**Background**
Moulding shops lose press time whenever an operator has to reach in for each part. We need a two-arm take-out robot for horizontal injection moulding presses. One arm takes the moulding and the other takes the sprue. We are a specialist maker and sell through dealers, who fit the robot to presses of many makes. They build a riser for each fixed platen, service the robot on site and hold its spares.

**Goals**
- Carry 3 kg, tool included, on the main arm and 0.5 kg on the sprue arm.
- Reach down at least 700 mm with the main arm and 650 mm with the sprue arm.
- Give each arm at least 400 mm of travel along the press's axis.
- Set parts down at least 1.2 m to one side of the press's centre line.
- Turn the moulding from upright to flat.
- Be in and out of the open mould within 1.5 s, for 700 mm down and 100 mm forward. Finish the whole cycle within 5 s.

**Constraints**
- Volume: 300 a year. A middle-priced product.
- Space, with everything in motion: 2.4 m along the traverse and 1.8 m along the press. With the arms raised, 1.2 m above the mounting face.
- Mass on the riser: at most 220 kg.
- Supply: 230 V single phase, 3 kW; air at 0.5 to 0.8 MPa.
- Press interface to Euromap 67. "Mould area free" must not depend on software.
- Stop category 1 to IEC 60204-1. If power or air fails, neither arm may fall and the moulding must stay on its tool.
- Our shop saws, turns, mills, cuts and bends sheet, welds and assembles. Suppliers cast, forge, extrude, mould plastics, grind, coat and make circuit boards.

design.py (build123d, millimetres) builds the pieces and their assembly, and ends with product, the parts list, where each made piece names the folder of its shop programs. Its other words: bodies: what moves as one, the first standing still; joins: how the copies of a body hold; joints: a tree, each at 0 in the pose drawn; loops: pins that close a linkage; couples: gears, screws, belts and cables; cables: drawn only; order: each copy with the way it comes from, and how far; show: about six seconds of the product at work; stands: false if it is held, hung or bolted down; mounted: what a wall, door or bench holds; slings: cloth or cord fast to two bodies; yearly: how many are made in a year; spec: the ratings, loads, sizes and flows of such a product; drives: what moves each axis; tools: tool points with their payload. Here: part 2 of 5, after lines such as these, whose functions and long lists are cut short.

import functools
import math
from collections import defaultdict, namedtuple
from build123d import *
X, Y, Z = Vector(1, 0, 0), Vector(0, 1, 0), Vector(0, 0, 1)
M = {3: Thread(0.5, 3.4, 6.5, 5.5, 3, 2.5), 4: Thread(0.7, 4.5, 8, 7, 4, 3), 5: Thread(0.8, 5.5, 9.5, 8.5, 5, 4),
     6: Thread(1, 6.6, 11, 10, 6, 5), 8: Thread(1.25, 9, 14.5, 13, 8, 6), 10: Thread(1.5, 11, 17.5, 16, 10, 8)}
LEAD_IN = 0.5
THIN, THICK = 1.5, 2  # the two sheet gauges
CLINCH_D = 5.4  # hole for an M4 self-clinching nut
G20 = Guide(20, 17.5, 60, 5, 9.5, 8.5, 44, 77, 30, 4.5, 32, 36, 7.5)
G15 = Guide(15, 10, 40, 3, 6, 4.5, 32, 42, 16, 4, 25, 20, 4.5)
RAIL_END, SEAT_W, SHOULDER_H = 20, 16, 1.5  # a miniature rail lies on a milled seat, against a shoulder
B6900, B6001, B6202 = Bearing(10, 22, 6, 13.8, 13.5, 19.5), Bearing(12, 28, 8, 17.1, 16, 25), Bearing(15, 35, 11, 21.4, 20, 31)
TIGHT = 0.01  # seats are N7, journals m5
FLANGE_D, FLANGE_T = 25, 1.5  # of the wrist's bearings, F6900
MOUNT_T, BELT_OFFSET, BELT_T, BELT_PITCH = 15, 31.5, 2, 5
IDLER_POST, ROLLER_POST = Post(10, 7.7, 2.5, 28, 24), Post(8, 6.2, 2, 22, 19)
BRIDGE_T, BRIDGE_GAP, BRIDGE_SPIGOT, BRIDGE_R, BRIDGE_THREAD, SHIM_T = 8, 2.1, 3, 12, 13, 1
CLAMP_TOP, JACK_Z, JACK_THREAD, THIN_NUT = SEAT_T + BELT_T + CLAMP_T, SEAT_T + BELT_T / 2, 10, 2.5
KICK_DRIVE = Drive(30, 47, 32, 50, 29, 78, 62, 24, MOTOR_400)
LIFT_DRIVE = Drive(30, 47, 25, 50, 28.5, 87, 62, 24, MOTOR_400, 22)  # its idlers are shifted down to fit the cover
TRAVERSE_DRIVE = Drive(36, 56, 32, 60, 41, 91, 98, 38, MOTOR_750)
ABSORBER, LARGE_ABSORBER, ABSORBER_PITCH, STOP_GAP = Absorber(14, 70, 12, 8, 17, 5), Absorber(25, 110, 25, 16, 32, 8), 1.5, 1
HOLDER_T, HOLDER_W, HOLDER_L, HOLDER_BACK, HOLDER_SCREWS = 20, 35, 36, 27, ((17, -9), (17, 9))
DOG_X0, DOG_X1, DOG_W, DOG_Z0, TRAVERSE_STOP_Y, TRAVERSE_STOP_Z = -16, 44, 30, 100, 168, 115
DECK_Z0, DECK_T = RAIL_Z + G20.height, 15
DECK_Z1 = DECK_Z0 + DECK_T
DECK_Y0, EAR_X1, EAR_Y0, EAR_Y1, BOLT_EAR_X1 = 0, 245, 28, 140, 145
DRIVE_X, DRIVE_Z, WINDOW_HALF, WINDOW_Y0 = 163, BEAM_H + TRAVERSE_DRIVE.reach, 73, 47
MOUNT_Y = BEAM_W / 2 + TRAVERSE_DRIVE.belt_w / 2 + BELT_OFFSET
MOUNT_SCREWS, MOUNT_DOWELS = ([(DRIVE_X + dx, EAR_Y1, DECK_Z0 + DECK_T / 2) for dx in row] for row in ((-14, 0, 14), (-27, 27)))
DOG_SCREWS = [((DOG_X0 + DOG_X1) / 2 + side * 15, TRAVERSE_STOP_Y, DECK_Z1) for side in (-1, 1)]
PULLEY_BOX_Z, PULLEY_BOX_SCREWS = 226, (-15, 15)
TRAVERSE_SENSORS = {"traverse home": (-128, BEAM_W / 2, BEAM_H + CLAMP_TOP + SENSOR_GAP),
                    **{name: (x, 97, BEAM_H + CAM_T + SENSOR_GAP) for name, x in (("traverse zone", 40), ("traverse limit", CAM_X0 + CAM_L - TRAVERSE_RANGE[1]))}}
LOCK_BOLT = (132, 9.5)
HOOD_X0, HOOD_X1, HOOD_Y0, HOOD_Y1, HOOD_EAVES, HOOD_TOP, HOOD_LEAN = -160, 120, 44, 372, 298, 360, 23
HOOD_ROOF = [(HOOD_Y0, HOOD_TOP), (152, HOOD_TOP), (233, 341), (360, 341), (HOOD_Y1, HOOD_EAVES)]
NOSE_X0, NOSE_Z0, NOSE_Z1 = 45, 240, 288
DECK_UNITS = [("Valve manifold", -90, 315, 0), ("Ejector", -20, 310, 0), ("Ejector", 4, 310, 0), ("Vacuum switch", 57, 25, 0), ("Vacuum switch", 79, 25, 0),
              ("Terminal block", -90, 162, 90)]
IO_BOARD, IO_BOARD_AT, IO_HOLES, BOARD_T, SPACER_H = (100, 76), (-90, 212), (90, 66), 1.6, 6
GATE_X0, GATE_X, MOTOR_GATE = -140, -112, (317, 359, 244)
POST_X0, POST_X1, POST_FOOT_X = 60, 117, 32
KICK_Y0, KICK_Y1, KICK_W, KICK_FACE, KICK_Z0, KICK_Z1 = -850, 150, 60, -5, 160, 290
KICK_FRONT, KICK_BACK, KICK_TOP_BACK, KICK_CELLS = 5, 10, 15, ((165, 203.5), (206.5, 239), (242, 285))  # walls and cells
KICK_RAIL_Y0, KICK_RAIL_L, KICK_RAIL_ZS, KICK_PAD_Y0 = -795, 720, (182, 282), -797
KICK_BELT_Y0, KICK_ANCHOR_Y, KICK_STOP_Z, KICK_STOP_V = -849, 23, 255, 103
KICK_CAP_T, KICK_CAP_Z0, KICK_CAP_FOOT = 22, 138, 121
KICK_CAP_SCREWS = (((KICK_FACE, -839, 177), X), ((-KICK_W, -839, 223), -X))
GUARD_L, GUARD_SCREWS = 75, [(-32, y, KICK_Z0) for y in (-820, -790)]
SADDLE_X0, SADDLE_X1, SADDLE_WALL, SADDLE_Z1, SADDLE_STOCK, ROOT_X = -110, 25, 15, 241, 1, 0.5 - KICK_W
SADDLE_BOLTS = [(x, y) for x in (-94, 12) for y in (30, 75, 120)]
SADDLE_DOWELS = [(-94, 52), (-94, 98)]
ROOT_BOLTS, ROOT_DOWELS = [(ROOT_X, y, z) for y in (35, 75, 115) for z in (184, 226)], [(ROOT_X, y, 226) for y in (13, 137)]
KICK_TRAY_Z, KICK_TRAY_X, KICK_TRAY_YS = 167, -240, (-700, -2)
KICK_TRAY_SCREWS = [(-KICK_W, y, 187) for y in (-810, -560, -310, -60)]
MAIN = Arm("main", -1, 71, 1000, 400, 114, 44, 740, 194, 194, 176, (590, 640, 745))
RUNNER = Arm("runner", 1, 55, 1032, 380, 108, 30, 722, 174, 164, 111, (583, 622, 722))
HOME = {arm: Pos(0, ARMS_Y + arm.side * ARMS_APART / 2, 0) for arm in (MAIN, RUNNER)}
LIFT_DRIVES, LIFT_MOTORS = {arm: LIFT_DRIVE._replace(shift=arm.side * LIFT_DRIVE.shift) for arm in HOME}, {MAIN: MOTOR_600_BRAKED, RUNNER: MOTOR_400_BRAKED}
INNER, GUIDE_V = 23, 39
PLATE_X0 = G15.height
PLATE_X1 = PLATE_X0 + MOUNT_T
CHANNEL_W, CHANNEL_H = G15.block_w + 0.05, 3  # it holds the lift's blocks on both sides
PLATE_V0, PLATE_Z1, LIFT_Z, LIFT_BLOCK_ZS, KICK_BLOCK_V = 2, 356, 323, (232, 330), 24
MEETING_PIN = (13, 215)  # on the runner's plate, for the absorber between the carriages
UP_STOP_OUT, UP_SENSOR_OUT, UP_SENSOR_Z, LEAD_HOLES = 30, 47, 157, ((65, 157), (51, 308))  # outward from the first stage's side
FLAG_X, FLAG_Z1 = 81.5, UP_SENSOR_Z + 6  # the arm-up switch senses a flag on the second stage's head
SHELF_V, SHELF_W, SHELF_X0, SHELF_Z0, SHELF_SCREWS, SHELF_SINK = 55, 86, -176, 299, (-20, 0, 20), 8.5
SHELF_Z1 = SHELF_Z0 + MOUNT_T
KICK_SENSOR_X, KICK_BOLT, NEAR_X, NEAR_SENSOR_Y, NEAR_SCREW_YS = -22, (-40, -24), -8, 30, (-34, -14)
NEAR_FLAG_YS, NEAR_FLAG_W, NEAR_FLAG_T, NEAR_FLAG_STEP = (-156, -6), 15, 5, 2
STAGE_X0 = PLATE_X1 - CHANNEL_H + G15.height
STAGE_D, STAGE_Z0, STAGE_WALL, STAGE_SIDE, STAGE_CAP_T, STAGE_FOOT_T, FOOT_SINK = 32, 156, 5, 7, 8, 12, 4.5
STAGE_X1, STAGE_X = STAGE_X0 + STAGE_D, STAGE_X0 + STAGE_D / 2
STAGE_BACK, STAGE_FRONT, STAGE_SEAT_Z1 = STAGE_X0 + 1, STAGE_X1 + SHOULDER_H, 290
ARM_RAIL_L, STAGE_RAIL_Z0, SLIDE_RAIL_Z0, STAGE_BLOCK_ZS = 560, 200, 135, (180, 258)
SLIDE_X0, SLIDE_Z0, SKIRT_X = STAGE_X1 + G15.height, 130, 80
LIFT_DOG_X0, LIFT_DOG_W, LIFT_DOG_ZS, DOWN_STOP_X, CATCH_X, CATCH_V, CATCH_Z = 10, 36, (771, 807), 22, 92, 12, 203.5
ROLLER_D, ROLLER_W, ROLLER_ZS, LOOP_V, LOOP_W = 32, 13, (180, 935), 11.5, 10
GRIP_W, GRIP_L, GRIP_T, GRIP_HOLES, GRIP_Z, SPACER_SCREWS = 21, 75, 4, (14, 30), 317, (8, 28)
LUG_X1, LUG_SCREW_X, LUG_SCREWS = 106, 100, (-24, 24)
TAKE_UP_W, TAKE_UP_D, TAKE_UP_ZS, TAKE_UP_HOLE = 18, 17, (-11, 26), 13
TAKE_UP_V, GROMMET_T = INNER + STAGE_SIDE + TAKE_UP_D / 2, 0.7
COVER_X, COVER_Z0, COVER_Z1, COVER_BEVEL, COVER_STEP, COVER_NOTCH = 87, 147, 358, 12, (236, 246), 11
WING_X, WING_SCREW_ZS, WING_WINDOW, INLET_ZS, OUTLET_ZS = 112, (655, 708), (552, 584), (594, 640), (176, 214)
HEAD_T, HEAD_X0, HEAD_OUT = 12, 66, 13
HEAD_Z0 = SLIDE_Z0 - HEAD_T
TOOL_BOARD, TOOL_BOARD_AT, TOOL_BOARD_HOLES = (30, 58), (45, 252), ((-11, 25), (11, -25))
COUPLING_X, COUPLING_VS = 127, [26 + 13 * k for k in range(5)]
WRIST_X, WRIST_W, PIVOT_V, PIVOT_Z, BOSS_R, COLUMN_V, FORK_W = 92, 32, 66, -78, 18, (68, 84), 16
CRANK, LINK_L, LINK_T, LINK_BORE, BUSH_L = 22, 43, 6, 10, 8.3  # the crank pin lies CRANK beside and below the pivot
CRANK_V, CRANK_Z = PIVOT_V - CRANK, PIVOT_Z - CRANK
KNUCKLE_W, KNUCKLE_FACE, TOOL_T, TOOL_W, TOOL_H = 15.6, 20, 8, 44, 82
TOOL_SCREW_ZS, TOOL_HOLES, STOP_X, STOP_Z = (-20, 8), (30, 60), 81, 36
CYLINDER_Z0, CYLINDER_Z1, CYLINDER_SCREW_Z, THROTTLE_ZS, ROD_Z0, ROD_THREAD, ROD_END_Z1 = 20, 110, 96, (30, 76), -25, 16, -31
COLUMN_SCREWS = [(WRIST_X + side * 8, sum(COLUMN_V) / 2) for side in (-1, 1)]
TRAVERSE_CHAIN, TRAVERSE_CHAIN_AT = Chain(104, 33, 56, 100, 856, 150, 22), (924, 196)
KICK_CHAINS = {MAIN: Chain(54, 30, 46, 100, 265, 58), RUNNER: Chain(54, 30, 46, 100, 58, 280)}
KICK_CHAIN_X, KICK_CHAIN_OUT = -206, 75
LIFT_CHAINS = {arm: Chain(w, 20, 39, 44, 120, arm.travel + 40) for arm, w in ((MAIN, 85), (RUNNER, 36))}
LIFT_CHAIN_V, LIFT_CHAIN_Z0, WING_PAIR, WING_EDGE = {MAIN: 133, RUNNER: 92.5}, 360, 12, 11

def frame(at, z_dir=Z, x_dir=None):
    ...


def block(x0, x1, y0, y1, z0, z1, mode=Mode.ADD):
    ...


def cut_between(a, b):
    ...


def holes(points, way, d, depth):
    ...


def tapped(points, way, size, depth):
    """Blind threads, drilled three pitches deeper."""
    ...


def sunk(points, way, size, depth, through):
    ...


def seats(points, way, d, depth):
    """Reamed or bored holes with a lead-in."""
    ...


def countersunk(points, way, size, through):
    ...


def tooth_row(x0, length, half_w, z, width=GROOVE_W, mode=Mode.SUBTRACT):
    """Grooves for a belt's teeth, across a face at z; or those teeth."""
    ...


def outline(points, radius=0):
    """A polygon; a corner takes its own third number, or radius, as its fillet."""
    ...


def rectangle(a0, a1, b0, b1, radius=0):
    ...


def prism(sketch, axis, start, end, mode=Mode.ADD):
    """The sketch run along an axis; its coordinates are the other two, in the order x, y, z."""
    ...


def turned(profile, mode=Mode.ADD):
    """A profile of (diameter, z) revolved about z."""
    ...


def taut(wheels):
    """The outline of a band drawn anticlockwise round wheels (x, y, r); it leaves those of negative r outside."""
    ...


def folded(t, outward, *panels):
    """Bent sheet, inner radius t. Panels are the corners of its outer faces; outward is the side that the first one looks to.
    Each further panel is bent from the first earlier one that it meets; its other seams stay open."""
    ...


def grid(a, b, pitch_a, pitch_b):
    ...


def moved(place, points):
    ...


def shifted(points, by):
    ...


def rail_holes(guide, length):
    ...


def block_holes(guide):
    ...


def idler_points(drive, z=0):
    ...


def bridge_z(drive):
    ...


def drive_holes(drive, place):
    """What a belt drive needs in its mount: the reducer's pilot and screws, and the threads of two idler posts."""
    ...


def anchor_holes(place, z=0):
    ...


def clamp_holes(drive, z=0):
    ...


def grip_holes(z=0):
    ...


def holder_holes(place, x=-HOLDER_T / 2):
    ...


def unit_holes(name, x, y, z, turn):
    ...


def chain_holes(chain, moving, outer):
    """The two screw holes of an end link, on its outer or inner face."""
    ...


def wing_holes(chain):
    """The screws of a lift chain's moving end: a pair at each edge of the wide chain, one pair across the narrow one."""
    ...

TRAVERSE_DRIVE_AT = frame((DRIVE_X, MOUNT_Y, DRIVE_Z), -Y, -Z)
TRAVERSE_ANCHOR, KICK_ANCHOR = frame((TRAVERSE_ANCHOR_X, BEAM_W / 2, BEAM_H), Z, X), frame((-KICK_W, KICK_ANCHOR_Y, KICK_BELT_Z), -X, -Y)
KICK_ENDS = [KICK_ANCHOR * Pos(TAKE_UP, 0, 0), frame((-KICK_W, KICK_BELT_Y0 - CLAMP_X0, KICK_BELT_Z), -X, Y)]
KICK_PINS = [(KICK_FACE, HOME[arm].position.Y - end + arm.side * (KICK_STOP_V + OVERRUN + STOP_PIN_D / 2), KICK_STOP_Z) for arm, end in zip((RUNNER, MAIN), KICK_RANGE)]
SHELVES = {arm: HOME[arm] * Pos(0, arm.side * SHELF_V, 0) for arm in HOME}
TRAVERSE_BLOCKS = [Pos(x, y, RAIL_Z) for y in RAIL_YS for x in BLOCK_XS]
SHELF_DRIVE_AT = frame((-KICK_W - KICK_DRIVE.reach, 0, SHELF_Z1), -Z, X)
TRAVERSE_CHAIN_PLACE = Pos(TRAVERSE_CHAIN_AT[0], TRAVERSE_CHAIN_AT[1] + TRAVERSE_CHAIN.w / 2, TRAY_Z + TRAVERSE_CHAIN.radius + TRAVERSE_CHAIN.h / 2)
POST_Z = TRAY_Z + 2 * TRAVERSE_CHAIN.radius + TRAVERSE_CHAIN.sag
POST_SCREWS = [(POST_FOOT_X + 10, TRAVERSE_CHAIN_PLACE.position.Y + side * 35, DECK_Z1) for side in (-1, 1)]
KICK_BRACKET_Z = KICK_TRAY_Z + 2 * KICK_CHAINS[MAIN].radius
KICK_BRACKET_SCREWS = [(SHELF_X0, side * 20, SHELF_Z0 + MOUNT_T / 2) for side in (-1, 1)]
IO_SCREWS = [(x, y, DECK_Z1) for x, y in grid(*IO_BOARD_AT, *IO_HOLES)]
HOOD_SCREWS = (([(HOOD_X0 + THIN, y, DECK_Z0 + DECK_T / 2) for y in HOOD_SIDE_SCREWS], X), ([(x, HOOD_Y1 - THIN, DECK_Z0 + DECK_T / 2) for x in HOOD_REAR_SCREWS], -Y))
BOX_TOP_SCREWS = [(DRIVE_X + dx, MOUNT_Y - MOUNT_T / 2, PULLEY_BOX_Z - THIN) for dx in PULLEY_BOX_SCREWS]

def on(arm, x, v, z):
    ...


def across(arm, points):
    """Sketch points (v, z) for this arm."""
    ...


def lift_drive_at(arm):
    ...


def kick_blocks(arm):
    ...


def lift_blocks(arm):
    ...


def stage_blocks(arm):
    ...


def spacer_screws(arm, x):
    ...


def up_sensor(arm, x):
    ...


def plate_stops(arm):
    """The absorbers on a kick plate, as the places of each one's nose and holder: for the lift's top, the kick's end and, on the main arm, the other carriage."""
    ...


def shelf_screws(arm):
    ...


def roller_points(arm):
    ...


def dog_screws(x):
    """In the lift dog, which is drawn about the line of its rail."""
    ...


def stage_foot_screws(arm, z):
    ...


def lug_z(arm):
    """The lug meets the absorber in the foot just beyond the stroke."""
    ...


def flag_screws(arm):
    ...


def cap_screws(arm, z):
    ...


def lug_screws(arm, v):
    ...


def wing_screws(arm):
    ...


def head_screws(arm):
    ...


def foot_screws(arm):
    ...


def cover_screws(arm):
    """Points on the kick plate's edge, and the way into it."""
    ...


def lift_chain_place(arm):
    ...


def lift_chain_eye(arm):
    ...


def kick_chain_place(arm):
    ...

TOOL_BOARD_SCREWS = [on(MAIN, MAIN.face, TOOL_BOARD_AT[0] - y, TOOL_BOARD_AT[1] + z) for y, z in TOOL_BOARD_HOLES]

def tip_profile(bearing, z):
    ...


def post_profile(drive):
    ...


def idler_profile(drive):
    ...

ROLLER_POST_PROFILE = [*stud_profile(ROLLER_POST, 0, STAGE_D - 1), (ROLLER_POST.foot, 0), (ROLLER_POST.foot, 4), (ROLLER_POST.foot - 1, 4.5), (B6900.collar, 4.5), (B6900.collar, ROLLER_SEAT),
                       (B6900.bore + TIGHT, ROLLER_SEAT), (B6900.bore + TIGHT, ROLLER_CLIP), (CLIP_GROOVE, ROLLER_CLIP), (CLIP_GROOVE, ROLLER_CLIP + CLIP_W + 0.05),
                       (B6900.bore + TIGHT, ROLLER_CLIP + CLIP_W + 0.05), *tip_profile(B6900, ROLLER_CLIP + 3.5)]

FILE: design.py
ROLLER_PROFILE = [(B6900.d + 1, -ROLLER_W / 2), (ROLLER_D + 5, -ROLLER_W / 2), (ROLLER_D + 5, 1 - ROLLER_W / 2), (ROLLER_D, 1 - ROLLER_W / 2), (ROLLER_D, ROLLER_W / 2 - 1),
                  (ROLLER_D + 5, ROLLER_W / 2 - 1), (ROLLER_D + 5, ROLLER_W / 2), (B6900.shoulder, ROLLER_W / 2), (B6900.shoulder, B6900.w / 2), (B6900.d - TIGHT, B6900.w / 2),
                  (B6900.d - TIGHT, 0.5 - ROLLER_W / 2)]
# The pulley's pin, from the bridge's inner face: its journal lies below, its spigot above
PIN_COLLAR = BRIDGE_GAP - 1.2
PULLEY_PIN_PROFILE = [*[(d, -z) for d, z in reversed(tip_profile(B6001, PIN_COLLAR + B6001.w))], (B6001.bore + TIGHT, -PIN_COLLAR), (B6001.collar, -PIN_COLLAR), (B6001.collar, 0),
                      (B6001.bore + 4 * TIGHT, 0), (B6001.bore + 4 * TIGHT, BRIDGE_T - 1), (B6001.bore - 2 * LEAD_IN, BRIDGE_T - 0.5), (0, BRIDGE_T - 0.5)]


def revolved(profile):
    with BuildPart() as part:
        turned(profile)
    return part.part


def flatted(profile, flats):
    turned(profile)
    for side in (-1, 1):
        block(-flats, flats, side * flats / 2, side * flats, profile[0][1], profile[-1][1], Mode.SUBTRACT)


def make_idler_post(drive=LIFT_DRIVE):
    with BuildPart() as part:
        flatted(post_profile(drive), IDLER_POST.flats)
        tapped([(0, 0, bridge_z(drive) + BRIDGE_SPIGOT)], -Z, 6, BRIDGE_THREAD)
    return part.part


def make_long_idler_post():
    return make_idler_post(TRAVERSE_DRIVE)


def make_idler():
    return revolved(idler_profile(LIFT_DRIVE))


def make_wide_idler():
    return revolved(idler_profile(KICK_DRIVE))


def make_large_idler():
    return revolved(idler_profile(TRAVERSE_DRIVE))


def bridge(drive):
    """Origin on the pulley's axis, in its inner face."""
    posts = idler_points(drive)
    with BuildPart() as part:
        prism(taut([(0, 0, BRIDGE_R), *[(x, y, BRIDGE_R) for x, y, _ in posts]]), "z", 0, BRIDGE_T)
        seats([(0, 0, 0)], Z, B6001.bore, BRIDGE_T)
        seats(posts, Z, B6202.bore, BRIDGE_SPIGOT)
        countersunk(idler_points(drive, BRIDGE_T), -Z, 6, BRIDGE_T)
    return part.part


def make_traverse_bridge():
    return bridge(TRAVERSE_DRIVE)


def make_kick_bridge():
    return bridge(KICK_DRIVE)


def make_main_bridge():
    return bridge(LIFT_DRIVES[MAIN])


def make_runner_bridge():
    return bridge(LIFT_DRIVES[RUNNER])


def make_pulley_pin():
    return revolved(PULLEY_PIN_PROFILE)


def make_roller_post():
    with BuildPart() as part:
        flatted(ROLLER_POST_PROFILE, ROLLER_POST.flats)
    return part.part


def make_roller():
    return revolved(ROLLER_PROFILE)


# ---------------------------------------------------------------- made pieces: traverse carriage and kick beam

def make_carriage_plate():
    x0, x1, y1 = HOOD_X0 + THIN, HOOD_X1, HOOD_Y1 - THIN
    with BuildPart() as part:
        prism(outline([(x0, DECK_Y0), (BOLT_EAR_X1, DECK_Y0), (BOLT_EAR_X1, EAR_Y0, 9), (EAR_X1, EAR_Y0), (EAR_X1, EAR_Y1), (x1, EAR_Y1, 9), (x1, y1), (x0, y1)], 3), "z", DECK_Z0, DECK_Z1)
        prism(rectangle(DRIVE_X - WINDOW_HALF, DRIVE_X + WINDOW_HALF, WINDOW_Y0, MOUNT_Y, 6.5), "z", DECK_Z0, DECK_Z1, Mode.SUBTRACT)
        prism(rectangle(-25, 22, 190, 250, 10), "z", DECK_Z0, DECK_Z1, Mode.SUBTRACT)  # lets air into the hood
        sunk([p + Z * DECK_T for place in TRAVERSE_BLOCKS for p in moved(place, block_holes(G20))], -Z, 5, 5.5, DECK_T)
        holes([(*p[:2], DECK_Z1) for p in (*SADDLE_BOLTS, *TRAVERSE_SENSORS.values(), LOCK_BOLT)], -Z, 8, DECK_T)
        holes(DOG_SCREWS, -Z, M[10].clear, DECK_T)
        seats([(x, y, DECK_Z1) for x, y in SADDLE_DOWELS], -Z, 6, DECK_T)
        tapped([p for name, x, y, turn in DECK_UNITS for p in unit_holes(name, x, y, DECK_Z1, turn)] + POST_SCREWS, -Z, 4, 9)
        tapped(IO_SCREWS, -Z, 3, 9.5)
        holes(MOUNT_SCREWS, -Y, M[6].clear, EAR_Y1 - MOUNT_Y)
        seats(MOUNT_DOWELS, -Y, 6, EAR_Y1 - MOUNT_Y)
        for points, way in HOOD_SCREWS:
            tapped(points, way, 4, 9)
    return part.part


def make_traverse_dog():
    """It hangs under the carriage plate, behind the beam, and strikes the absorbers."""
    with BuildPart() as part:
        block(DOG_X0, DOG_X1, TRAVERSE_STOP_Y - DOG_W / 2, TRAVERSE_STOP_Y + DOG_W / 2, DOG_Z0, DECK_Z0)
        tapped(shifted(DOG_SCREWS, -Z * DECK_T), -Z, 10, 18)
    return part.part


def make_traverse_mount():
    z0, z1 = DECK_Z0 - 10, PULLEY_BOX_Z - THIN
    half = [(58, z0, 4), (58, DECK_Z1 + 8, 4), (33, z1, 4)]
    with BuildPart() as part:
        prism(outline([(DRIVE_X + x, z, r) for x, z, r in half] + [(DRIVE_X - x, z, r) for x, z, r in reversed(half)]), "y", MOUNT_Y - MOUNT_T, MOUNT_Y)
        drive_holes(TRAVERSE_DRIVE, TRAVERSE_DRIVE_AT)
        holes([(x, MOUNT_Y, z) for x, _, z in MOUNT_SCREWS], -Y, 6, MOUNT_T)
        seats([(x, MOUNT_Y, z) for x, _, z in MOUNT_DOWELS], -Y, 6, MOUNT_T)
        tapped(BOX_TOP_SCREWS, -Z, 4, 8)
    return part.part


def make_pulley_box():
    x0, x1, y0, y1, z0, z1, bevel = HOOD_X1 + 0.5, EAR_X1, EAR_Y0, MOUNT_Y, DECK_Z1, PULLEY_BOX_Z, 16
    with BuildPart() as part:
        folded(THIN, Z, [(x0, y0 + bevel, z1), (x1, y0 + bevel, z1), (x1, y1, z1), (x0, y1, z1)],
               [(x0, y0 + bevel, z1), (x1, y0 + bevel, z1), (x1, y0, z1 - bevel), (x0, y0, z1 - bevel)],
               [(x0, y0, z1 - bevel), (x1, y0, z1 - bevel), (x1, y0, z0), (x0, y0, z0)])
        holes(BOX_TOP_SCREWS, Z, M[4].clear, THIN)
    return part.part


def make_pulley_box_end():
    y0, y1, z0, z1, bevel = EAR_Y0 + THIN, MOUNT_Y, DECK_Z1, PULLEY_BOX_Z - THIN, 16 - THIN * (2 - math.sqrt(2))
    with BuildPart() as part:
        prism(outline([(y0, z0), (y1, z0), (y1, z1), (y0 + bevel, z1, THIN), (y0, z1 - bevel, THIN)]), "x", EAR_X1 - THIN, EAR_X1)
    return part.part


def hood_edge(side, z, inset=0):
    """x of the hood's side at height z."""
    lean = HOOD_LEAN * max(z - HOOD_EAVES, 0) / (HOOD_TOP - HOOD_EAVES)
    return (HOOD_X0 + HOOD_X1) / 2 + side * ((HOOD_X1 - HOOD_X0) / 2 - lean - inset)


def make_hood_roof():
    at = lambda side, y, z: (hood_edge(side, z, THIN + 0.12), y, z)
    gate = [(GATE_X0, DECK_Z1), (GATE_X0, KICK_Z1 + 3), (4, KICK_Z1 + 3), (4, DECK_Z1 + 25), (105, DECK_Z1 + 25), (105, DECK_Z1)]
    front = [at(-1, HOOD_Y0, z) for z in (HOOD_TOP, HOOD_EAVES, DECK_Z1)] + [(x, HOOD_Y0, z) for x, z in gate] + [at(1, HOOD_Y0, z) for z in (DECK_Z1, HOOD_EAVES, HOOD_TOP)]
    run = HOOD_ROOF + [(HOOD_Y1, DECK_Z0)]
    with BuildPart() as part:
        folded(THIN, -Y, front, *[[at(-1, *a), at(1, *a), at(1, *b), at(-1, *b)] for a, b in zip(run, run[1:])])
        holes(HOOD_SCREWS[1][0], Y, M[4].clear, THIN)
        for k in range(5):  # vents
            prism(rectangle(-80, 40, 215 + 12 * k, 220 + 12 * k, 2.4), "y", HOOD_Y1 - THIN, HOOD_Y1, Mode.SUBTRACT)
    return part.part


def hood_side(side, lower):
    folded(THIN, side * X, [(hood_edge(side, 0), y, z) for y, z in lower], [(hood_edge(side, z), y, z) for y, z in HOOD_ROOF + [(HOOD_Y0, HOOD_EAVES)]])


def make_hood_right():
    """Its gates for the belt drive, the chain and the motor's cables are open below, so the hood lifts off with all plugged in."""
    chain_y0, chain_y1 = TRAVERSE_CHAIN_AT[1] - 3, TRAVERSE_CHAIN_AT[1] + TRAVERSE_CHAIN.w + 3
    gate = lambda y0, y1, z: [(y0, DECK_Z1), (y0, z), (y1, z), (y1, DECK_Z1)]
    with BuildPart() as part:
        hood_side(1, [(DECK_Y0, DECK_Z1), *gate(WINDOW_Y0, MOUNT_Y + 2, 202), *gate(chain_y0, chain_y1, POST_Z + TRAVERSE_CHAIN.h + 3), *gate(*MOTOR_GATE), (HOOD_Y1, DECK_Z1),
                      (HOOD_Y1, HOOD_EAVES), (HOOD_Y0, HOOD_EAVES), (HOOD_Y0, NOSE_Z1), (DECK_Y0, NOSE_Z0)])
    return part.part


def make_hood_left():
    with BuildPart() as part:
        hood_side(-1, [(HOOD_Y0, DECK_Z0), (HOOD_Y1, DECK_Z0), (HOOD_Y1, HOOD_EAVES), (HOOD_Y0, HOOD_EAVES)])
        holes(HOOD_SCREWS[0][0], -X, M[4].clear, THIN)
    return part.part


def make_hood_nose():
    x0, x1, y0, y1, z0 = NOSE_X0, HOOD_X1 - THIN, DECK_Y0, HOOD_Y0 - 1, DECK_Z1
    z1 = NOSE_Z0 + (NOSE_Z1 - NOSE_Z0) * (y1 - y0) / (HOOD_Y0 - y0)
    with BuildPart() as part:
        folded(THIN, -Y, [(x0, y0, z0), (x1, y0, z0), (x1, y0, NOSE_Z0), (x0, y0, NOSE_Z0)], [(x0, y0, NOSE_Z0), (x1, y0, NOSE_Z0), (x1, y1, z1), (x0, y1, z1)],
               [(x0, y0, z0), (x0, y0, NOSE_Z0), (x0, y1, z1), (x0, y1, z0)])
        block(x0 + 10, x1 - 14, y0, y0 + THIN, z0, z0 + 17, Mode.SUBTRACT)  # shows the vacuum switches
        prism(rectangle(x0 + 14, x1 - 14, z0 + 24, z0 + 28, 1.9), "y", y0, y0 + THIN, Mode.SUBTRACT)
    return part.part


def make_chain_post():
    y0, y1, z0 = TRAVERSE_CHAIN_AT[1], TRAVERSE_CHAIN_AT[1] + TRAVERSE_CHAIN.w, DECK_Z1 + THICK
    run = [(POST_FOOT_X, z0), (POST_X0, z0), (POST_X0, POST_Z), (POST_X1, POST_Z)]
    with BuildPart() as part:
        folded(THICK, Z, *[[(a, y0, h), (a, y1, h), (b, y1, k), (b, y0, k)] for (a, h), (b, k) in zip(run, run[1:])])
        holes(POST_SCREWS, Z, M[4].clear, THICK)
        holes(moved(TRAVERSE_CHAIN_PLACE, chain_holes(TRAVERSE_CHAIN, True, False)), -Z, CLINCH_D, THICK)
    return part.part


def saddle_section(stock=0):
    """With stock, as it is extruded."""
    back = ROOT_X - SADDLE_WALL
    return outline([(SADDLE_X0, DECK_Z1 - stock), (SADDLE_X1, DECK_Z1 - stock), (SADDLE_X1, KICK_Z0 + stock), (ROOT_X + stock, KICK_Z0 + stock), (ROOT_X + stock, SADDLE_Z1), (back, SADDLE_Z1),
                    (back, KICK_Z0 + 10), (back - 10, KICK_Z0), (SADDLE_X0, KICK_Z0)])


def make_kick_saddle():
    with BuildPart() as part:
        prism(saddle_section(), "y", DECK_Y0, KICK_Y1)
        holes([(x, y, DECK_Z1) for x, y in SADDLE_BOLTS], Z, M[8].clear, KICK_Z0 - DECK_Z1)
        seats([(x, y, DECK_Z1) for x, y in SADDLE_DOWELS], Z, 6, KICK_Z0 - DECK_Z1)
        holes(ROOT_BOLTS, -X, M[8].clear, SADDLE_WALL)
        seats(shifted(ROOT_DOWELS, -X * SADDLE_WALL), X, 10, SADDLE_WALL)
    return part.part


def kick_section():
    """As it is extruded, with two pads for the rails, and a rib behind the stop pins."""
    (low, high), (z0, z1), front, back = [z - G15.rail_w / 2 - 3 for z in KICK_RAIL_ZS], KICK_CELLS[2], KICK_FACE - KICK_FRONT, KICK_BACK - KICK_W
    pad = lambda a, b: [(KICK_FACE, a, 0), (SHOULDER_H, a, 0.5), (SHOULDER_H, b, 0.5)]
    rib = [(front, KICK_STOP_Z - 8), (front - 15, KICK_STOP_Z - 8), (front - 15, KICK_STOP_Z + 8), (front, KICK_STOP_Z + 8)]
    with BuildSketch() as sketch:
        add(outline([(-KICK_W, KICK_Z0), (KICK_FACE, KICK_Z0), *pad(low, low + 18.5), (KICK_FACE, low + 18.5, 0), *pad(high, KICK_Z1), (-KICK_W, KICK_Z1)], 1))
        add([rectangle(back, front, *cell, 2) for cell in KICK_CELLS[:2]], mode=Mode.SUBTRACT)
        add(outline([(KICK_TOP_BACK - KICK_W, z0), (front, z0), *rib, (front, z1), (KICK_TOP_BACK - KICK_W, z1)], 2), mode=Mode.SUBTRACT)
    return sketch.sketch


def root_land():
    """In y and z."""
    return rectangle(DECK_Y0 - 12, KICK_Y1 + 15, KICK_Z0 - 15, SADDLE_Z1 + 1, 10)


def make_kick_beam():
    top, bottom = KICK_Z1 - KICK_CELLS[-1][1], KICK_CELLS[0][0] - KICK_Z0
    with BuildPart() as part:
        prism(kick_section(), "y", KICK_Y0, KICK_Y1)
        for z in KICK_RAIL_ZS:
            block(0, SHOULDER_H, KICK_Y0, KICK_Y1, z - G15.rail_w / 2, z - G15.rail_w / 2 + SEAT_W, Mode.SUBTRACT)
        block(KICK_FACE, SHOULDER_H, KICK_Y0, KICK_PAD_Y0, KICK_Z0, KICK_Z1, Mode.SUBTRACT)
        prism(root_land(), "x", -KICK_W, ROOT_X, Mode.SUBTRACT)
        holes([(0, KICK_RAIL_Y0 + y, z) for y in rail_holes(G15, KICK_RAIL_L) for z in KICK_RAIL_ZS], -X, G15.screw, KICK_FRONT - KICK_FACE + 1)
        holes(KICK_PINS, -X, 8, KICK_FRONT + 15)
        holes(ROOT_BOLTS, X, 8, KICK_BACK)
        seats(ROOT_DOWELS, X, 10, KICK_BACK)
        holes(KICK_TRAY_SCREWS, X, 4, KICK_BACK)
        tapped(anchor_holes(KICK_ANCHOR) + moved(KICK_ENDS[1], clamp_holes(KICK_DRIVE)), X, 4, 11.5)
        holes(GUARD_SCREWS, Z, 4, bottom)
        for (point, out), wall in zip(KICK_CAP_SCREWS, (KICK_FRONT, KICK_BACK)):
            holes([point], -out, M[4].clear, wall)
        # The kicks' home marks, and the holes that their transport bolts enter
        holes([p for shelf in SHELVES.values() for p in moved(shelf, [(KICK_SENSOR_X, 0, KICK_Z1)])], -Z, 14, top)
        holes([p for shelf in SHELVES.values() for p in moved(shelf, [(*KICK_BOLT, KICK_Z1)])], -Z, M[8].clear, top)
    return part.part


def make_kick_cap():
    foot, x1, x0 = KICK_TRAY_Z + 1, KICK_FACE + 2, -KICK_W - 1
    with BuildPart() as part:
        prism(outline([(x1, KICK_CAP_Z0, 3), (x1, KICK_Z1, 3), (x0, KICK_Z1, 3), (x0, foot, 6.5), (-KICK_CAP_FOOT, foot, 13), (-KICK_CAP_FOOT, KICK_CAP_Z0, 13)]), "y", KICK_Y0 - KICK_CAP_T, KICK_Y0)
        # A spigot in each of the two lower cells
        prism(rectangle(KICK_BACK - KICK_W + 0.3, KICK_FACE - KICK_FRONT - 0.3, KICK_CELLS[0][0] + 0.3, KICK_CELLS[0][1] - 10, 2), "y", KICK_Y0, KICK_Y0 + 18)
        prism(rectangle(KICK_BACK - KICK_W + 0.3, KICK_FACE - KICK_FRONT - 0.3, KICK_CELLS[1][0] + 3, KICK_CELLS[1][1] - 0.3, 2), "y", KICK_Y0, KICK_Y0 + 18)
        for point, out in KICK_CAP_SCREWS:
            tapped([point], -out, 4, 17.5)
    return part.part


def make_tip_guard():
    x1, y0, y1, z1 = KICK_FACE, KICK_Y0, KICK_Y0 + GUARD_L, KICK_Z0
    with BuildPart() as part:
        folded(THIN, Z, [(x1, y0, z1), (x1, y1, z1), (-KICK_W, y1, z1), (-KICK_W, y0, z1)],
               *[[(x, y0, z1), (x, y1, z1), (x, y1, z1 - 9), (x, y0 + 34, KICK_CAP_Z0), (x, y0, KICK_CAP_Z0)] for x in (x1, -KICK_W)])
        holes(GUARD_SCREWS, -Z, M[4].clear, THIN)
        for y in (y0 + 9, y0 + 17):
            prism(rectangle(y - 1, y + 1, KICK_CAP_Z0 + 4, z1 - 8, 0.9), "x", x1 - THIN, x1, Mode.SUBTRACT)
    return part.part


def make_kick_tray():
    (y0, y1), x0, x1, z = KICK_TRAY_YS, KICK_TRAY_X, -KICK_W, KICK_TRAY_Z - THICK
    with BuildPart() as part:
        folded(THICK, -Z, [(x1, KICK_Y0 + 1, z), (x1, y1, z), (x0, y1, z), (x0, y0, z), (4 - KICK_CAP_FOOT, KICK_Y0 + 1, z)],
               [(x1, KICK_Y0 + 1, z), (x1, y1, z), (x1, y1, z + 34), (x1, KICK_Y0 + 1, z + 34)], [(x0, y0, z), (x0, y1, z), (x0, y1, z + 18), (x0, y0, z + 18)])
        holes(KICK_TRAY_SCREWS, -X, M[4].clear, THICK)
        holes([p for arm in (MAIN, RUNNER) for p in moved(kick_chain_place(arm), chain_holes(KICK_CHAINS[arm], False, True))], -Z, CLINCH_D, THICK)
    return part.part


def make_io_board():
    with BuildPart() as part:
        prism(rectangle(-IO_BOARD[0] / 2, IO_BOARD[0] / 2, -IO_BOARD[1] / 2, IO_BOARD[1] / 2), "z", 0, BOARD_T)
        holes([(x, y, 0) for x, y in grid(0, 0, *IO_HOLES)], Z, 3.2, BOARD_T)
    return part.part


# ---------------------------------------------------------------- made pieces: kick carriages and arms

def kick_plate(arm):
    wide, narrow, z0, s = arm.wide - THIN, arm.narrow - THIN, COVER_Z0 + THIN, arm.side
    step = [(narrow, COVER_STEP[0] + 2, 9), (wide, COVER_STEP[1] + 6)] if wide > narrow else []
    with BuildPart() as part:
        prism(outline(across(arm, [(PLATE_V0, z0), (narrow, z0), *step, (wide, PLATE_Z1), (PLATE_V0, PLATE_Z1)]), 3), "x", PLATE_X0, PLATE_X1)
        prism(rectangle(s * (arm.outer + 70), s * (narrow - 18), z0 + 20, LIFT_Z - 46, 9), "x", PLATE_X0, PLATE_X1, Mode.SUBTRACT)
        block(PLATE_X1 - CHANNEL_H, PLATE_X1, s * (GUIDE_V - CHANNEL_W / 2), s * (GUIDE_V + CHANNEL_W / 2), z0, PLATE_Z1, Mode.SUBTRACT)
        sunk([p + X * MOUNT_T for place in kick_blocks(arm) for p in moved(place, block_holes(G15))], -X, 3, CHANNEL_H + 3.5, MOUNT_T)
        sunk([p - X * (MOUNT_T - CHANNEL_H) for place in lift_blocks(arm) for p in moved(place, block_holes(G15))], X, 3, 3.5, MOUNT_T)
        sunk(spacer_screws(arm, PLATE_X0), X, 5, 5.5, MOUNT_T)
        sunk(shelf_screws(arm), -X, 5, SHELF_SINK, MOUNT_T)
        drive_holes(LIFT_DRIVES[arm], lift_drive_at(arm))
        holes([(PLATE_X0, p.Y, p.Z) for _, holder in plate_stops(arm) for p in holder_holes(holder)], X, 6, MOUNT_T)
        holes([up_sensor(arm, PLATE_X0)] + [on(arm, PLATE_X0, *MEETING_PIN)] * (arm is RUNNER), X, 8, MOUNT_T)
        holes([on(arm, PLATE_X0, arm.outer + v, z) for v, z in LEAD_HOLES], X, 9, MOUNT_T)
        tapped(foot_screws(arm), -Z, 4, 7)
        for points, way in cover_screws(arm):
            tapped(points, way, 4, 8)
    return part.part


def make_main_kick_plate():
    return kick_plate(MAIN)


def make_runner_kick_plate():
    return kick_plate(RUNNER)


def make_absorber_holder():
    """Origin in its middle, on the absorber's axis; it lies on a plate with its -x face."""
    a = HOLDER_T / 2
    with BuildPart() as part:
        block(-a, a, -a, HOLDER_W - a, -HOLDER_L / 2, HOLDER_L / 2)
        holes([(0, 0, -HOLDER_L / 2)], Z, ABSORBER.d, HOLDER_L)
        sunk(holder_holes(Location(), a), -X, 6, 6.5, HOLDER_T)
    return part.part


def make_motor_shelf():
    with BuildPart() as part:
        prism(rectangle(SHELF_X0, PLATE_X0, -SHELF_W / 2, SHELF_W / 2, 2), "z", SHELF_Z0, SHELF_Z1)
        drive_holes(KICK_DRIVE, SHELF_DRIVE_AT)
        holes([(KICK_SENSOR_X, 0, SHELF_Z0), (NEAR_X, NEAR_SENSOR_Y, SHELF_Z0), (*KICK_BOLT, SHELF_Z0)], Z, 8, MOUNT_T)
        holes([(NEAR_X, y, SHELF_Z0) for y in NEAR_SCREW_YS], Z, M[4].clear, MOUNT_T)
        tapped([(PLATE_X0, dv, SHELF_Z0 + MOUNT_T / 2) for dv in SHELF_SCREWS], -X, 5, 15)
        tapped(KICK_BRACKET_SCREWS, X, 4, 7)
    return part.part


def make_near_flag():
    """From the runner's shelf it reaches under the main arm's."""
    (y0, y1), z0, step = NEAR_FLAG_YS, SHELF_Z0 - NEAR_FLAG_T, SHELF_Z0 - NEAR_FLAG_STEP
    with BuildPart() as part:
        prism(outline([(y0, z0), (y1, z0), (y1, SHELF_Z0), (-SHELF_W / 2, SHELF_Z0), (-SHELF_W / 2, step), (y0, step)]), "x", NEAR_X - NEAR_FLAG_W / 2, NEAR_X + NEAR_FLAG_W / 2)
        holes([(NEAR_X, y, z0) for y in NEAR_SCREW_YS], Z, 4, NEAR_FLAG_T)
    return part.part


def chain_bracket(arm):
    x0, x1, z0, z1, end = KICK_TRAY_X + 4, SHELF_X0, SHELF_Z0 - 2, KICK_BRACKET_Z, arm.outer + KICK_CHAIN_OUT
    v0, v1, v2 = SHELF_V - 30, end - 10, end + 40
    web = [(v0, z0), (v2 - 14, z0), (v2, z0 + 14), (v2, z1), (v1, z1), (v1, z1 - 12), (v0, z0 + 18)]
    if arm is MAIN:  # it reaches over the lift motor
        v1, top = arm.outer + 29, LIFT_Z + LIFT_MOTORS[arm].square / 2 + 2
        web = [(v0, z0), (v1 + 4, z0), (v1 + 4, top), (v2, top), (v2, z1), (v1, z1), (v1, z1 - 7), (v1 - 30, z1 - 7), (v0, z0 + 18)]
    with BuildPart() as part:
        folded(THICK, X, [on(arm, x1, v, z) for v, z in web], [on(arm, x, v, z1) for x, v in ((x1, v1), (x1, v2), (x0, v2), (x0, v1))])
        holes(shifted(KICK_BRACKET_SCREWS, on(arm, 0, SHELF_V, 0)), -X, M[4].clear, THICK)
        holes(moved(HOME[arm].inverse() * kick_chain_place(arm), chain_holes(KICK_CHAINS[arm], True, False)), -Z, CLINCH_D, THICK)
    return part.part


def make_main_chain_bracket():
    return chain_bracket(MAIN)


def make_runner_chain_bracket():
    return chain_bracket(RUNNER)


def cover(arm):
    x, back, bevel, z0, z1, v0 = COVER_X, COVER_X - 10, COVER_BEVEL, COVER_Z0, COVER_Z1, arm.outer + 10
    stepped = arm.wide > arm.narrow
    low = COVER_STEP[1] if stepped else z0
    edge = [(arm.narrow - bevel, z0), (arm.narrow - bevel, COVER_STEP[0])] if stepped else []
    notch = [(v0, z0 + COVER_NOTCH), (v0 + COVER_NOTCH, z0 + COVER_NOTCH), (v0 + COVER_NOTCH, z0)]  # for the arm's head in an overrun
    floor = arm.outer + UP_SENSOR_OUT + 14
    panels = [[(x, v, z) for v, z in [*notch, *edge, (arm.wide - bevel, low), (arm.wide - bevel, z1 - bevel), (v0, z1 - bevel)]],
              [(x, v0, z1 - bevel), (x, arm.wide - bevel, z1 - bevel), (back, arm.wide, z1), (back, v0, z1)],
              [(back, v0, z1), (back, arm.wide, z1), (PLATE_X1 + 1, arm.wide, z1), (PLATE_X1 + 1, v0, z1)],
              [(x, arm.wide - bevel, low), (x, arm.wide - bevel, z1 - bevel), (back, arm.wide, z1), (back, arm.wide, low)],
              [(back, arm.wide, low), (back, arm.wide, z1), (PLATE_X0, arm.wide, z1), (PLATE_X0, arm.wide, low)],
              [(x, floor, z0), (x, arm.narrow - bevel - 4, z0), (PLATE_X0, arm.narrow - bevel - 4, z0), (PLATE_X0, floor, z0)]]
    if stepped:
        run = [(x, arm.narrow - bevel), (back, arm.narrow), (PLATE_X0, arm.narrow)]
        panels += [[(*a, z0), (*a, COVER_STEP[0]), (*b, COVER_STEP[0]), (*b, z0)] for a, b in zip(run, run[1:])]
    with BuildPart() as part:
        folded(THIN, X, *[[on(arm, *p) for p in panel] for panel in panels])
        for points, way in cover_screws(arm):
            holes(points, -way, M[4].clear, THIN)
    return part.part


def make_main_cover():
    return cover(MAIN)


def make_runner_cover():
    return cover(RUNNER)

def chain_foot(arm):
    v0, v1 = (LIFT_CHAIN_V[arm] + side * (LIFT_CHAINS[arm].w / 2 + THICK) for side in (-1, 1))
    x0, x1, z = (-55 if arm is MAIN else -10), PLATE_X1, PLATE_Z1
    cheek = [(x0, z), (x1, z), (x1, z + 42), (12, z + 57), (-2, z + 52), (x0 + 13, z + 48), (x0, z + 32)] if arm is MAIN else [(x0, z), (x1, z), (x1, z + 30), (x1 - 8, z + 38), (x0, z + 38)]
    with BuildPart() as part:
        folded(THICK, -Z, [on(arm, x, v, z) for x, v in ((x0, v0), (x1, v0), (x1, v1), (x0, v1))], *[[on(arm, x, v, h) for x, h in cheek] for v in (v0, v1)])
        holes(foot_screws(arm), Z, M[4].clear, THICK)
        holes([lift_chain_eye(arm) - Y * (v1 - v0) / 2], Y, M[4].clear, v1 - v0)
    return part.part


def make_main_chain_foot():
    return chain_foot(MAIN)


def make_runner_chain_foot():
    return chain_foot(RUNNER)


def stage_section(arm):
    """A first stage as it is extruded, with a pad for its rail."""
    s, edge, x0, x1 = arm.side, GUIDE_V - G15.rail_w / 2, STAGE_X0 + STAGE_WALL, STAGE_FRONT - STAGE_WALL
    pad = [(STAGE_BACK, edge + SEAT_W - 0.5, 0), (STAGE_X0 - SHOULDER_H, edge + SEAT_W - 0.5, 0), (STAGE_X0 - SHOULDER_H, edge - 2, 0), (STAGE_BACK, edge - 2, 0)]
    with BuildSketch() as sketch:
        add(outline([(x, s * v, *r) for x, v, *r in [(STAGE_BACK, INNER), (STAGE_FRONT, INNER), (STAGE_FRONT, arm.outer), (STAGE_BACK, arm.outer), *pad]], 1.5))
        add(rectangle(x0, x1, s * (INNER + STAGE_SIDE), s * (INNER + STAGE_D - STAGE_SIDE), 2), mode=Mode.SUBTRACT)
        if arm.outer > INNER + STAGE_D:
            add(rectangle(STAGE_BACK + 3.5, STAGE_FRONT - 3.5, s * (INNER + STAGE_D), s * (arm.outer - 3.5), 2), mode=Mode.SUBTRACT)
    return sketch.sketch


def rail_seat(arm, x, z0, z1):
    """Two opposite corners of what is milled away for a stage's rail."""
    edge = GUIDE_V - G15.rail_w / 2
    return on(arm, x - SHOULDER_H, edge, z0), on(arm, x, edge + SEAT_W, z1)


def dog_seat(arm):
    """Two opposite corners of the gap in the pad; the dog bears on its upper end."""
    return on(arm, STAGE_X0 - SHOULDER_H, INNER, LIFT_DOG_ZS[0] - 2), on(arm, STAGE_BACK, INNER + STAGE_D, LIFT_DOG_ZS[1])


def block_seat(arm):
    """In y and z: the seat of the second stage's blocks. On the main arm it leaves them a shoulder."""
    return rectangle(arm.side * (INNER - 16), arm.side * (GUIDE_V + G15.block_w / 2 + 16 * (arm is RUNNER)), STAGE_Z0 - 16, STAGE_SEAT_Z1, 8)


def first_stage(arm):
    s = arm.side
    with BuildPart() as part:
        prism(stage_section(arm), "z", STAGE_Z0, arm.top)
        cut_between(*rail_seat(arm, STAGE_X0, STAGE_Z0, arm.top))
        cut_between(*dog_seat(arm))
        prism(block_seat(arm), "x", STAGE_X1, STAGE_FRONT, Mode.SUBTRACT)
        holes([on(arm, STAGE_X0, GUIDE_V, STAGE_RAIL_Z0 + z) for z in rail_holes(G15, ARM_RAIL_L)], X, G15.screw, STAGE_WALL)
        tapped(shifted(dog_screws(STAGE_BACK), on(arm, 0, GUIDE_V, 0)), X, 4, 12)
        holes([p for place in stage_blocks(arm) for p in moved(place, block_holes(G15))], -X, M[3].clear, STAGE_D)
        for point, d in zip(roller_points(arm), (ROLLER_POST.stud, TAKE_UP_HOLE)):
            holes([point], s * Y, d, STAGE_D)
        tapped(stage_foot_screws(arm, STAGE_Z0), Z, 4, 9.5)
        tapped(cap_screws(arm, arm.top), -Z, 4, 10)
    return part.part


def make_main_first_stage():
    return first_stage(MAIN)


def make_runner_first_stage():
    return first_stage(RUNNER)


def stage_cap(arm):
    with BuildPart() as part:
        prism(outline([(x, arm.side * v, r) for x, v, r in ((STAGE_X0, INNER - 1, 2), (STAGE_FRONT, INNER - 1, 2), (STAGE_FRONT, arm.outer + 18, 6), (STAGE_X0, arm.outer + 18, 6))]), "z", 0, STAGE_CAP_T)
        holes(cap_screws(arm, 0), Z, M[4].clear, STAGE_CAP_T)
        holes([on(arm, STAGE_X, v, 0) for v in (arm.outer + JACK_Z, TAKE_UP_V)], Z, M[5].clear, STAGE_CAP_T)
    return part.part


def make_main_stage_cap():
    return stage_cap(MAIN)


def make_runner_stage_cap():
    return stage_cap(RUNNER)


def stage_foot(arm):
    """It anchors the lift belt, meets the absorber at the top of the stroke with its outer ear, and holds the second stage's absorber in its inner one."""
    x0, x1, z0, out = STAGE_X0 - SHOULDER_H, CATCH_X + 11, STAGE_Z0 - STAGE_FOOT_T, arm.outer
    ear_x0, ear_x1, ear_v = PLATE_X1 + 3, PLATE_X1 + HOLDER_T, out + UP_STOP_OUT + 7
    rim = [(x0, INNER - 3, 3), (STAGE_X + 4, PLATE_V0, 3), (x1, PLATE_V0, 3), (x1, INNER - 1, 3), (STAGE_FRONT, INNER - 1, 4.5), (STAGE_FRONT, out + 18, 3), (ear_x1, ear_v, 3), (ear_x0, ear_v, 3),
           (ear_x0, out + 18, 3), (x0, out + 4, 6)]
    with BuildPart() as part:
        prism(outline([(x, arm.side * v, r) for x, v, r in rim]), "z", z0, STAGE_Z0)
        sunk(stage_foot_screws(arm, z0), Z, 4, FOOT_SINK, STAGE_FOOT_T)
        sunk([on(arm, STAGE_X, out + JACK_Z, z0)], Z, 5, FOOT_SINK, STAGE_FOOT_T)
        holes([on(arm, CATCH_X, CATCH_V, z0)], Z, ABSORBER.d, STAGE_FOOT_T)
    return part.part


def make_main_stage_foot():
    return stage_foot(MAIN)


def make_runner_stage_foot():
    return stage_foot(RUNNER)


def make_lift_dog():
    """It lies in a gap of the rail's pad on a first stage's back; its absorber lands on the kick plate's top edge."""
    with BuildPart() as part:
        block(LIFT_DOG_X0, STAGE_BACK, -LIFT_DOG_W / 2, LIFT_DOG_W / 2, *LIFT_DOG_ZS)
        holes([(DOWN_STOP_X, 0, LIFT_DOG_ZS[0])], Z, ABSORBER.d, LIFT_DOG_ZS[1] - LIFT_DOG_ZS[0])
        holes(dog_screws(LIFT_DOG_X0), X, M[4].clear, STAGE_BACK - LIFT_DOG_X0)
    return part.part


def make_tension_block():
    """Origin on the post's axis."""
    with BuildPart() as part:
        block(-TAKE_UP_W / 2, TAKE_UP_W / 2, -TAKE_UP_D / 2, TAKE_UP_D / 2, *TAKE_UP_ZS)
        holes([(0, -TAKE_UP_D / 2, 0)], Y, ROLLER_POST.stud, TAKE_UP_D)
        tapped([(0, 0, TAKE_UP_ZS[1])], -Z, 5, 17)
    return part.part


def slide_bore(arm):
    """The cable way in a second stage: x0, x1, v0, v1."""
    return SLIDE_X0 + STAGE_WALL, arm.face - (4 if arm is MAIN else 3), INNER + STAGE_SIDE, INNER + arm.width - STAGE_SIDE


def tube_inlet():
    return rectangle(SLIDE_X0 + STAGE_WALL + 1, SLIDE_X0 + STAGE_WALL + 7.5, *INLET_ZS, 3.1)


def tube_outlet(arm):
    _, _, w0, w1 = slide_bore(arm)
    return rectangle(arm.side * (w0 + 1.5), arm.side * (w1 - 1.5), *OUTLET_ZS, 5)


def slide_section(arm):
    """A second stage as it is extruded."""
    s, v1, back = arm.side, INNER + arm.width, SLIDE_X0 - SHOULDER_H
    x0, x1, w0, w1 = slide_bore(arm)
    skirt = [(SKIRT_X, v1), (SKIRT_X, v1 - 3), (back, v1 - 3)] if arm is MAIN else [(back, v1)]
    with BuildSketch() as sketch:
        add(outline([(x, s * v) for x, v in [(back, INNER), (arm.face, INNER), (arm.face, v1), *skirt]], 1))
        add(rectangle(x0, x1, s * w0, s * w1, 1), mode=Mode.SUBTRACT)
    return sketch.sketch


def second_stage(arm):
    s, v1 = arm.side, INNER + arm.width
    _, x1, _, w1 = slide_bore(arm)
    with BuildPart() as part:
        prism(slide_section(arm), "z", SLIDE_Z0, arm.head)
        cut_between(*rail_seat(arm, SLIDE_X0, SLIDE_Z0, arm.head))
        holes([on(arm, SLIDE_X0, GUIDE_V, SLIDE_RAIL_Z0 + z) for z in rail_holes(G15, ARM_RAIL_L)], X, G15.screw, STAGE_WALL)
        holes(lug_screws(arm, INNER), s * Y, 4, STAGE_SIDE + 1)
        holes(wing_screws(arm), -s * Y, 4, STAGE_SIDE + 1)
        tapped(head_screws(arm), Z, 4, 10)
        prism(tube_inlet(), "y", s * v1, s * w1, Mode.SUBTRACT)
        prism(tube_outlet(arm), "x", x1, arm.face, Mode.SUBTRACT)
        if arm is MAIN:
            holes(TOOL_BOARD_SCREWS, -X, 3, arm.face - x1)
    return part.part


def make_main_second_stage():
    return second_stage(MAIN)


def make_runner_second_stage():
    return second_stage(RUNNER)


def make_belt_grip():
    """Toothed plate that pinches the doubling belt; the teeth look along z."""
    with BuildPart() as part:
        block(-GRIP_L / 2, GRIP_L / 2, -GRIP_W / 2, GRIP_W / 2, -GRIP_T, 0)
        tooth_row(-GRIP_L / 2, GRIP_L, GRIP_W / 2, 0)
        holes(grip_holes(), -Z, M[3].clear, GRIP_T)
    return part.part


GRIP_SPACER_T = STAGE_X - ROLLER_D / 2 - BELT_T - PLATE_X1
LUG_X0 = STAGE_X + ROLLER_D / 2 + BELT_T
LUG_SINK = 12


def make_grip_spacer():
    with BuildPart() as part:
        block(-GRIP_L / 2, GRIP_L / 2, -GRIP_W / 2, GRIP_W / 2, 0, GRIP_SPACER_T)
        holes(grip_holes(), Z, 3, GRIP_SPACER_T)
        holes([(x, 0, 0) for x in SPACER_SCREWS], Z, 5, GRIP_SPACER_T)
    return part.part


def make_belt_lug():
    """Ties a second stage to its doubling belt; turned over, it serves the other arm."""
    v0 = LOOP_V - GRIP_W / 2
    with BuildPart() as part:
        block(LUG_X0, LUG_X1, v0, INNER, -GRIP_L / 2, GRIP_L / 2)
        tapped(moved(frame((LUG_X0, LOOP_V, 0), X, Z), grip_holes()), X, 3, 8)
        sunk(shifted(lug_screws(RUNNER, v0), -Z * lug_z(RUNNER)), Y, 4, LUG_SINK, INNER - v0)
    return part.part


def chain_wing(arm):
    v0, v1, (z0, z1, z2) = INNER + arm.width, arm.wing, arm.wing_z
    x0 = SKIRT_X + 2 if arm is MAIN else SLIDE_X0 - 4
    with BuildPart() as part:
        folded(THICK, X, [on(arm, WING_X, v, z) for v, z in ((v0, z0), (v1 - (z1 - z0) * 0.75, z0), (v1, z1), (v1, z2 - 4), (v1 - 4, z2), (v0, z2))],
               [on(arm, x, v0, z) for x, z in ((WING_X, WING_WINDOW[0] - 14), (WING_X, z2), (x0, z2), (x0, WING_WINDOW[0] - 14))])
        holes(wing_screws(arm), arm.side * Y, M[4].clear, THICK)
        for zs in (WING_WINDOW, INLET_ZS):
            prism(rectangle(x0 + 6, WING_X - 8, *zs, 2), "y", arm.side * v0, arm.side * (v0 + THICK), Mode.SUBTRACT)
        holes(moved(lift_chain_place(arm), wing_holes(LIFT_CHAINS[arm])), X, M[4].clear, THICK)
        holes([on(arm, WING_X, v0 + 22 + 13 * i, z0 + 26 + 24 * j) for i in range(5 if arm is MAIN else 2) for j in range(2)], -X, 3, THICK)  # for cable ties
    return part.part


def make_main_chain_wing():
    return chain_wing(MAIN)


def make_runner_chain_wing():
    return chain_wing(RUNNER)


def up_flag(arm):
    """From the head it rises behind the cover to the arm-up switch."""
    v0, v1, z = arm.outer + HEAD_OUT, arm.outer + UP_SENSOR_OUT + 8, COVER_Z0 + 3
    with BuildPart() as part:
        folded(THICK, -X, [on(arm, FLAG_X, v, h) for v, h in ((v0, HEAD_Z0), (v0 + 16, HEAD_Z0), (v0 + 16, z), (v1, z), (v1, FLAG_Z1), (v0, FLAG_Z1))],
               [on(arm, x, v0, h) for x, h in ((FLAG_X, HEAD_Z0), (arm.face + 1, HEAD_Z0), (arm.face + 1, SLIDE_Z0), (FLAG_X, SLIDE_Z0))])
        holes(flag_screws(arm), arm.side * Y, M[4].clear, THICK)
    return part.part


def make_main_up_flag():
    return up_flag(MAIN)


def make_runner_up_flag():
    return up_flag(RUNNER)


def make_tool_board():
    with BuildPart() as part:
        prism(rectangle(-TOOL_BOARD[0] / 2, TOOL_BOARD[0] / 2, -TOOL_BOARD[1] / 2, TOOL_BOARD[1] / 2), "z", 0, BOARD_T)
        holes([(x, y, 0) for x, y in TOOL_BOARD_HOLES], Z, 3.2, BOARD_T)
    return part.part


# ---------------------------------------------------------------- made pieces: wrist and gripper

def make_wrist_head():
    with BuildPart() as part:
        prism(rectangle(HEAD_X0, COUPLING_X + 8, -(INNER - 3), -(MAIN.outer + HEAD_OUT), 4), "z", HEAD_Z0, SLIDE_Z0)
        sunk(shifted(head_screws(MAIN), -Z * HEAD_T), Z, 4, 4.5, HEAD_T)
        sunk([on(MAIN, x, v, SLIDE_Z0) for x, v in COLUMN_SCREWS], -Z, 5, 5.5, HEAD_T)
        holes([on(MAIN, COUPLING_X, v, SLIDE_Z0) for v in COUPLING_VS], -Z, 6, HEAD_T)
        tapped(flag_screws(MAIN), Y, 4, 7)
    return part.part


CYLINDER_SCREWS = [on(MAIN, WRIST_X + side * 10, COLUMN_V[0], CYLINDER_SCREW_Z) for side in (-1, 1)]


def fork_gap():
    return rectangle(WRIST_X - FORK_W / 2, WRIST_X + FORK_W / 2, PIVOT_Z - 2 * BOSS_R, PIVOT_Z + 30, 6.5)


def make_wrist_column():
    x0, x1, (v0, v1) = WRIST_X - WRIST_W / 2, WRIST_X + WRIST_W / 2, COLUMN_V
    with BuildPart() as part:
        prism(taut([(-v1, HEAD_Z0, 0), (-PIVOT_V, PIVOT_Z, BOSS_R), (-v0 + 8, PIVOT_Z + 30, -8), (-v0, HEAD_Z0, 0)]), "x", x0, x1)
        prism(fork_gap(), "y", -v1, BOSS_R - PIVOT_V, Mode.SUBTRACT)
        for x, way in ((x0, X), (x1, -X)):
            holes([mouth := on(MAIN, x, PIVOT_V, PIVOT_Z)], way, FLANGE_D + 1, FLANGE_T)
            seats([mouth + way * FLANGE_T], way, B6900.d - TIGHT, WRIST_W / 2)
        tapped([on(MAIN, x, v, HEAD_Z0) for x, v in COLUMN_SCREWS], -Z, 5, 11)
        holes(CYLINDER_SCREWS, -Y, 5, v1 - v0)
        holes([on(MAIN, STOP_X, v1, PIVOT_Z + STOP_Z)], Y, 5, v1 - v0)
    return part.part


def make_knuckle():
    """Origin on the pivot, in the middle of the fork."""
    pin = (PIVOT_V - CRANK_V, CRANK_Z - PIVOT_Z)
    face = [(-KNUCKLE_FACE, 16, 0), (-KNUCKLE_FACE, -TOOL_H / 2, 0), (4, -TOOL_H / 2, 0), (4, 4 - TOOL_H / 2, 0), (-5, 9 - TOOL_H / 2, -5)]
    with BuildPart() as part:
        prism(taut([*face, (0, 0, 10)]), "x", -KNUCKLE_W / 2, KNUCKLE_W / 2)
        prism(taut([*face, (*pin, 7), (0, 0, 10)]), "x", -KNUCKLE_W / 2, 0)
        seats([(KNUCKLE_W / 2, 0, 0)], -X, B6900.bore, KNUCKLE_W)
        holes([(0, *pin)], -X, 5, KNUCKLE_W / 2)
        tapped([(0, -KNUCKLE_FACE, z) for z in TOOL_SCREW_ZS], Y, 5, 9.5)
        holes([(0, -KNUCKLE_FACE, 0)], Y, 5, KNUCKLE_FACE)  # for the set screw that locks the pin
    return part.part


def make_tool_plate():
    y0, y1 = -KNUCKLE_FACE - TOOL_T, -KNUCKLE_FACE
    with BuildPart() as part:
        prism(rectangle(-TOOL_W / 2, TOOL_W / 2, -TOOL_H / 2, TOOL_H / 2, 4), "y", y0, y1)
        sunk([(0, y0, z) for z in TOOL_SCREW_ZS], Y, 5, 5, TOOL_T)
        holes([(x, y0, z) for x, z in grid(0, 0, *TOOL_HOLES)], Y, 6, TOOL_T)  # the customer's tool
    return part.part


def make_rod_end():
    """Origin on the link's pin."""
    top = ROD_END_Z1 - CRANK_Z - LINK_L
    with BuildPart() as part:
        prism(outline([(-7, top), (-7, -7, 5), (7, -7, 5), (7, top)]), "x", -KNUCKLE_W / 2, KNUCKLE_W / 2)
        block(0, KNUCKLE_W / 2, -7, 7, -7, 9, Mode.SUBTRACT)
        holes([(0, 0, 0)], -X, 5, KNUCKLE_W / 2)
        tapped([(0, 0, top)], -Z, 8, 11)
    return part.part


def make_wrist_link():
    with BuildPart() as part:
        prism(taut([(0, 0, 7.5), (0, LINK_L, 7.5)]), "z", 0, LINK_T)
        seats([(0, 0, LINK_T), (0, LINK_L, LINK_T)], -Z, LINK_BORE, LINK_T)
    return part.part
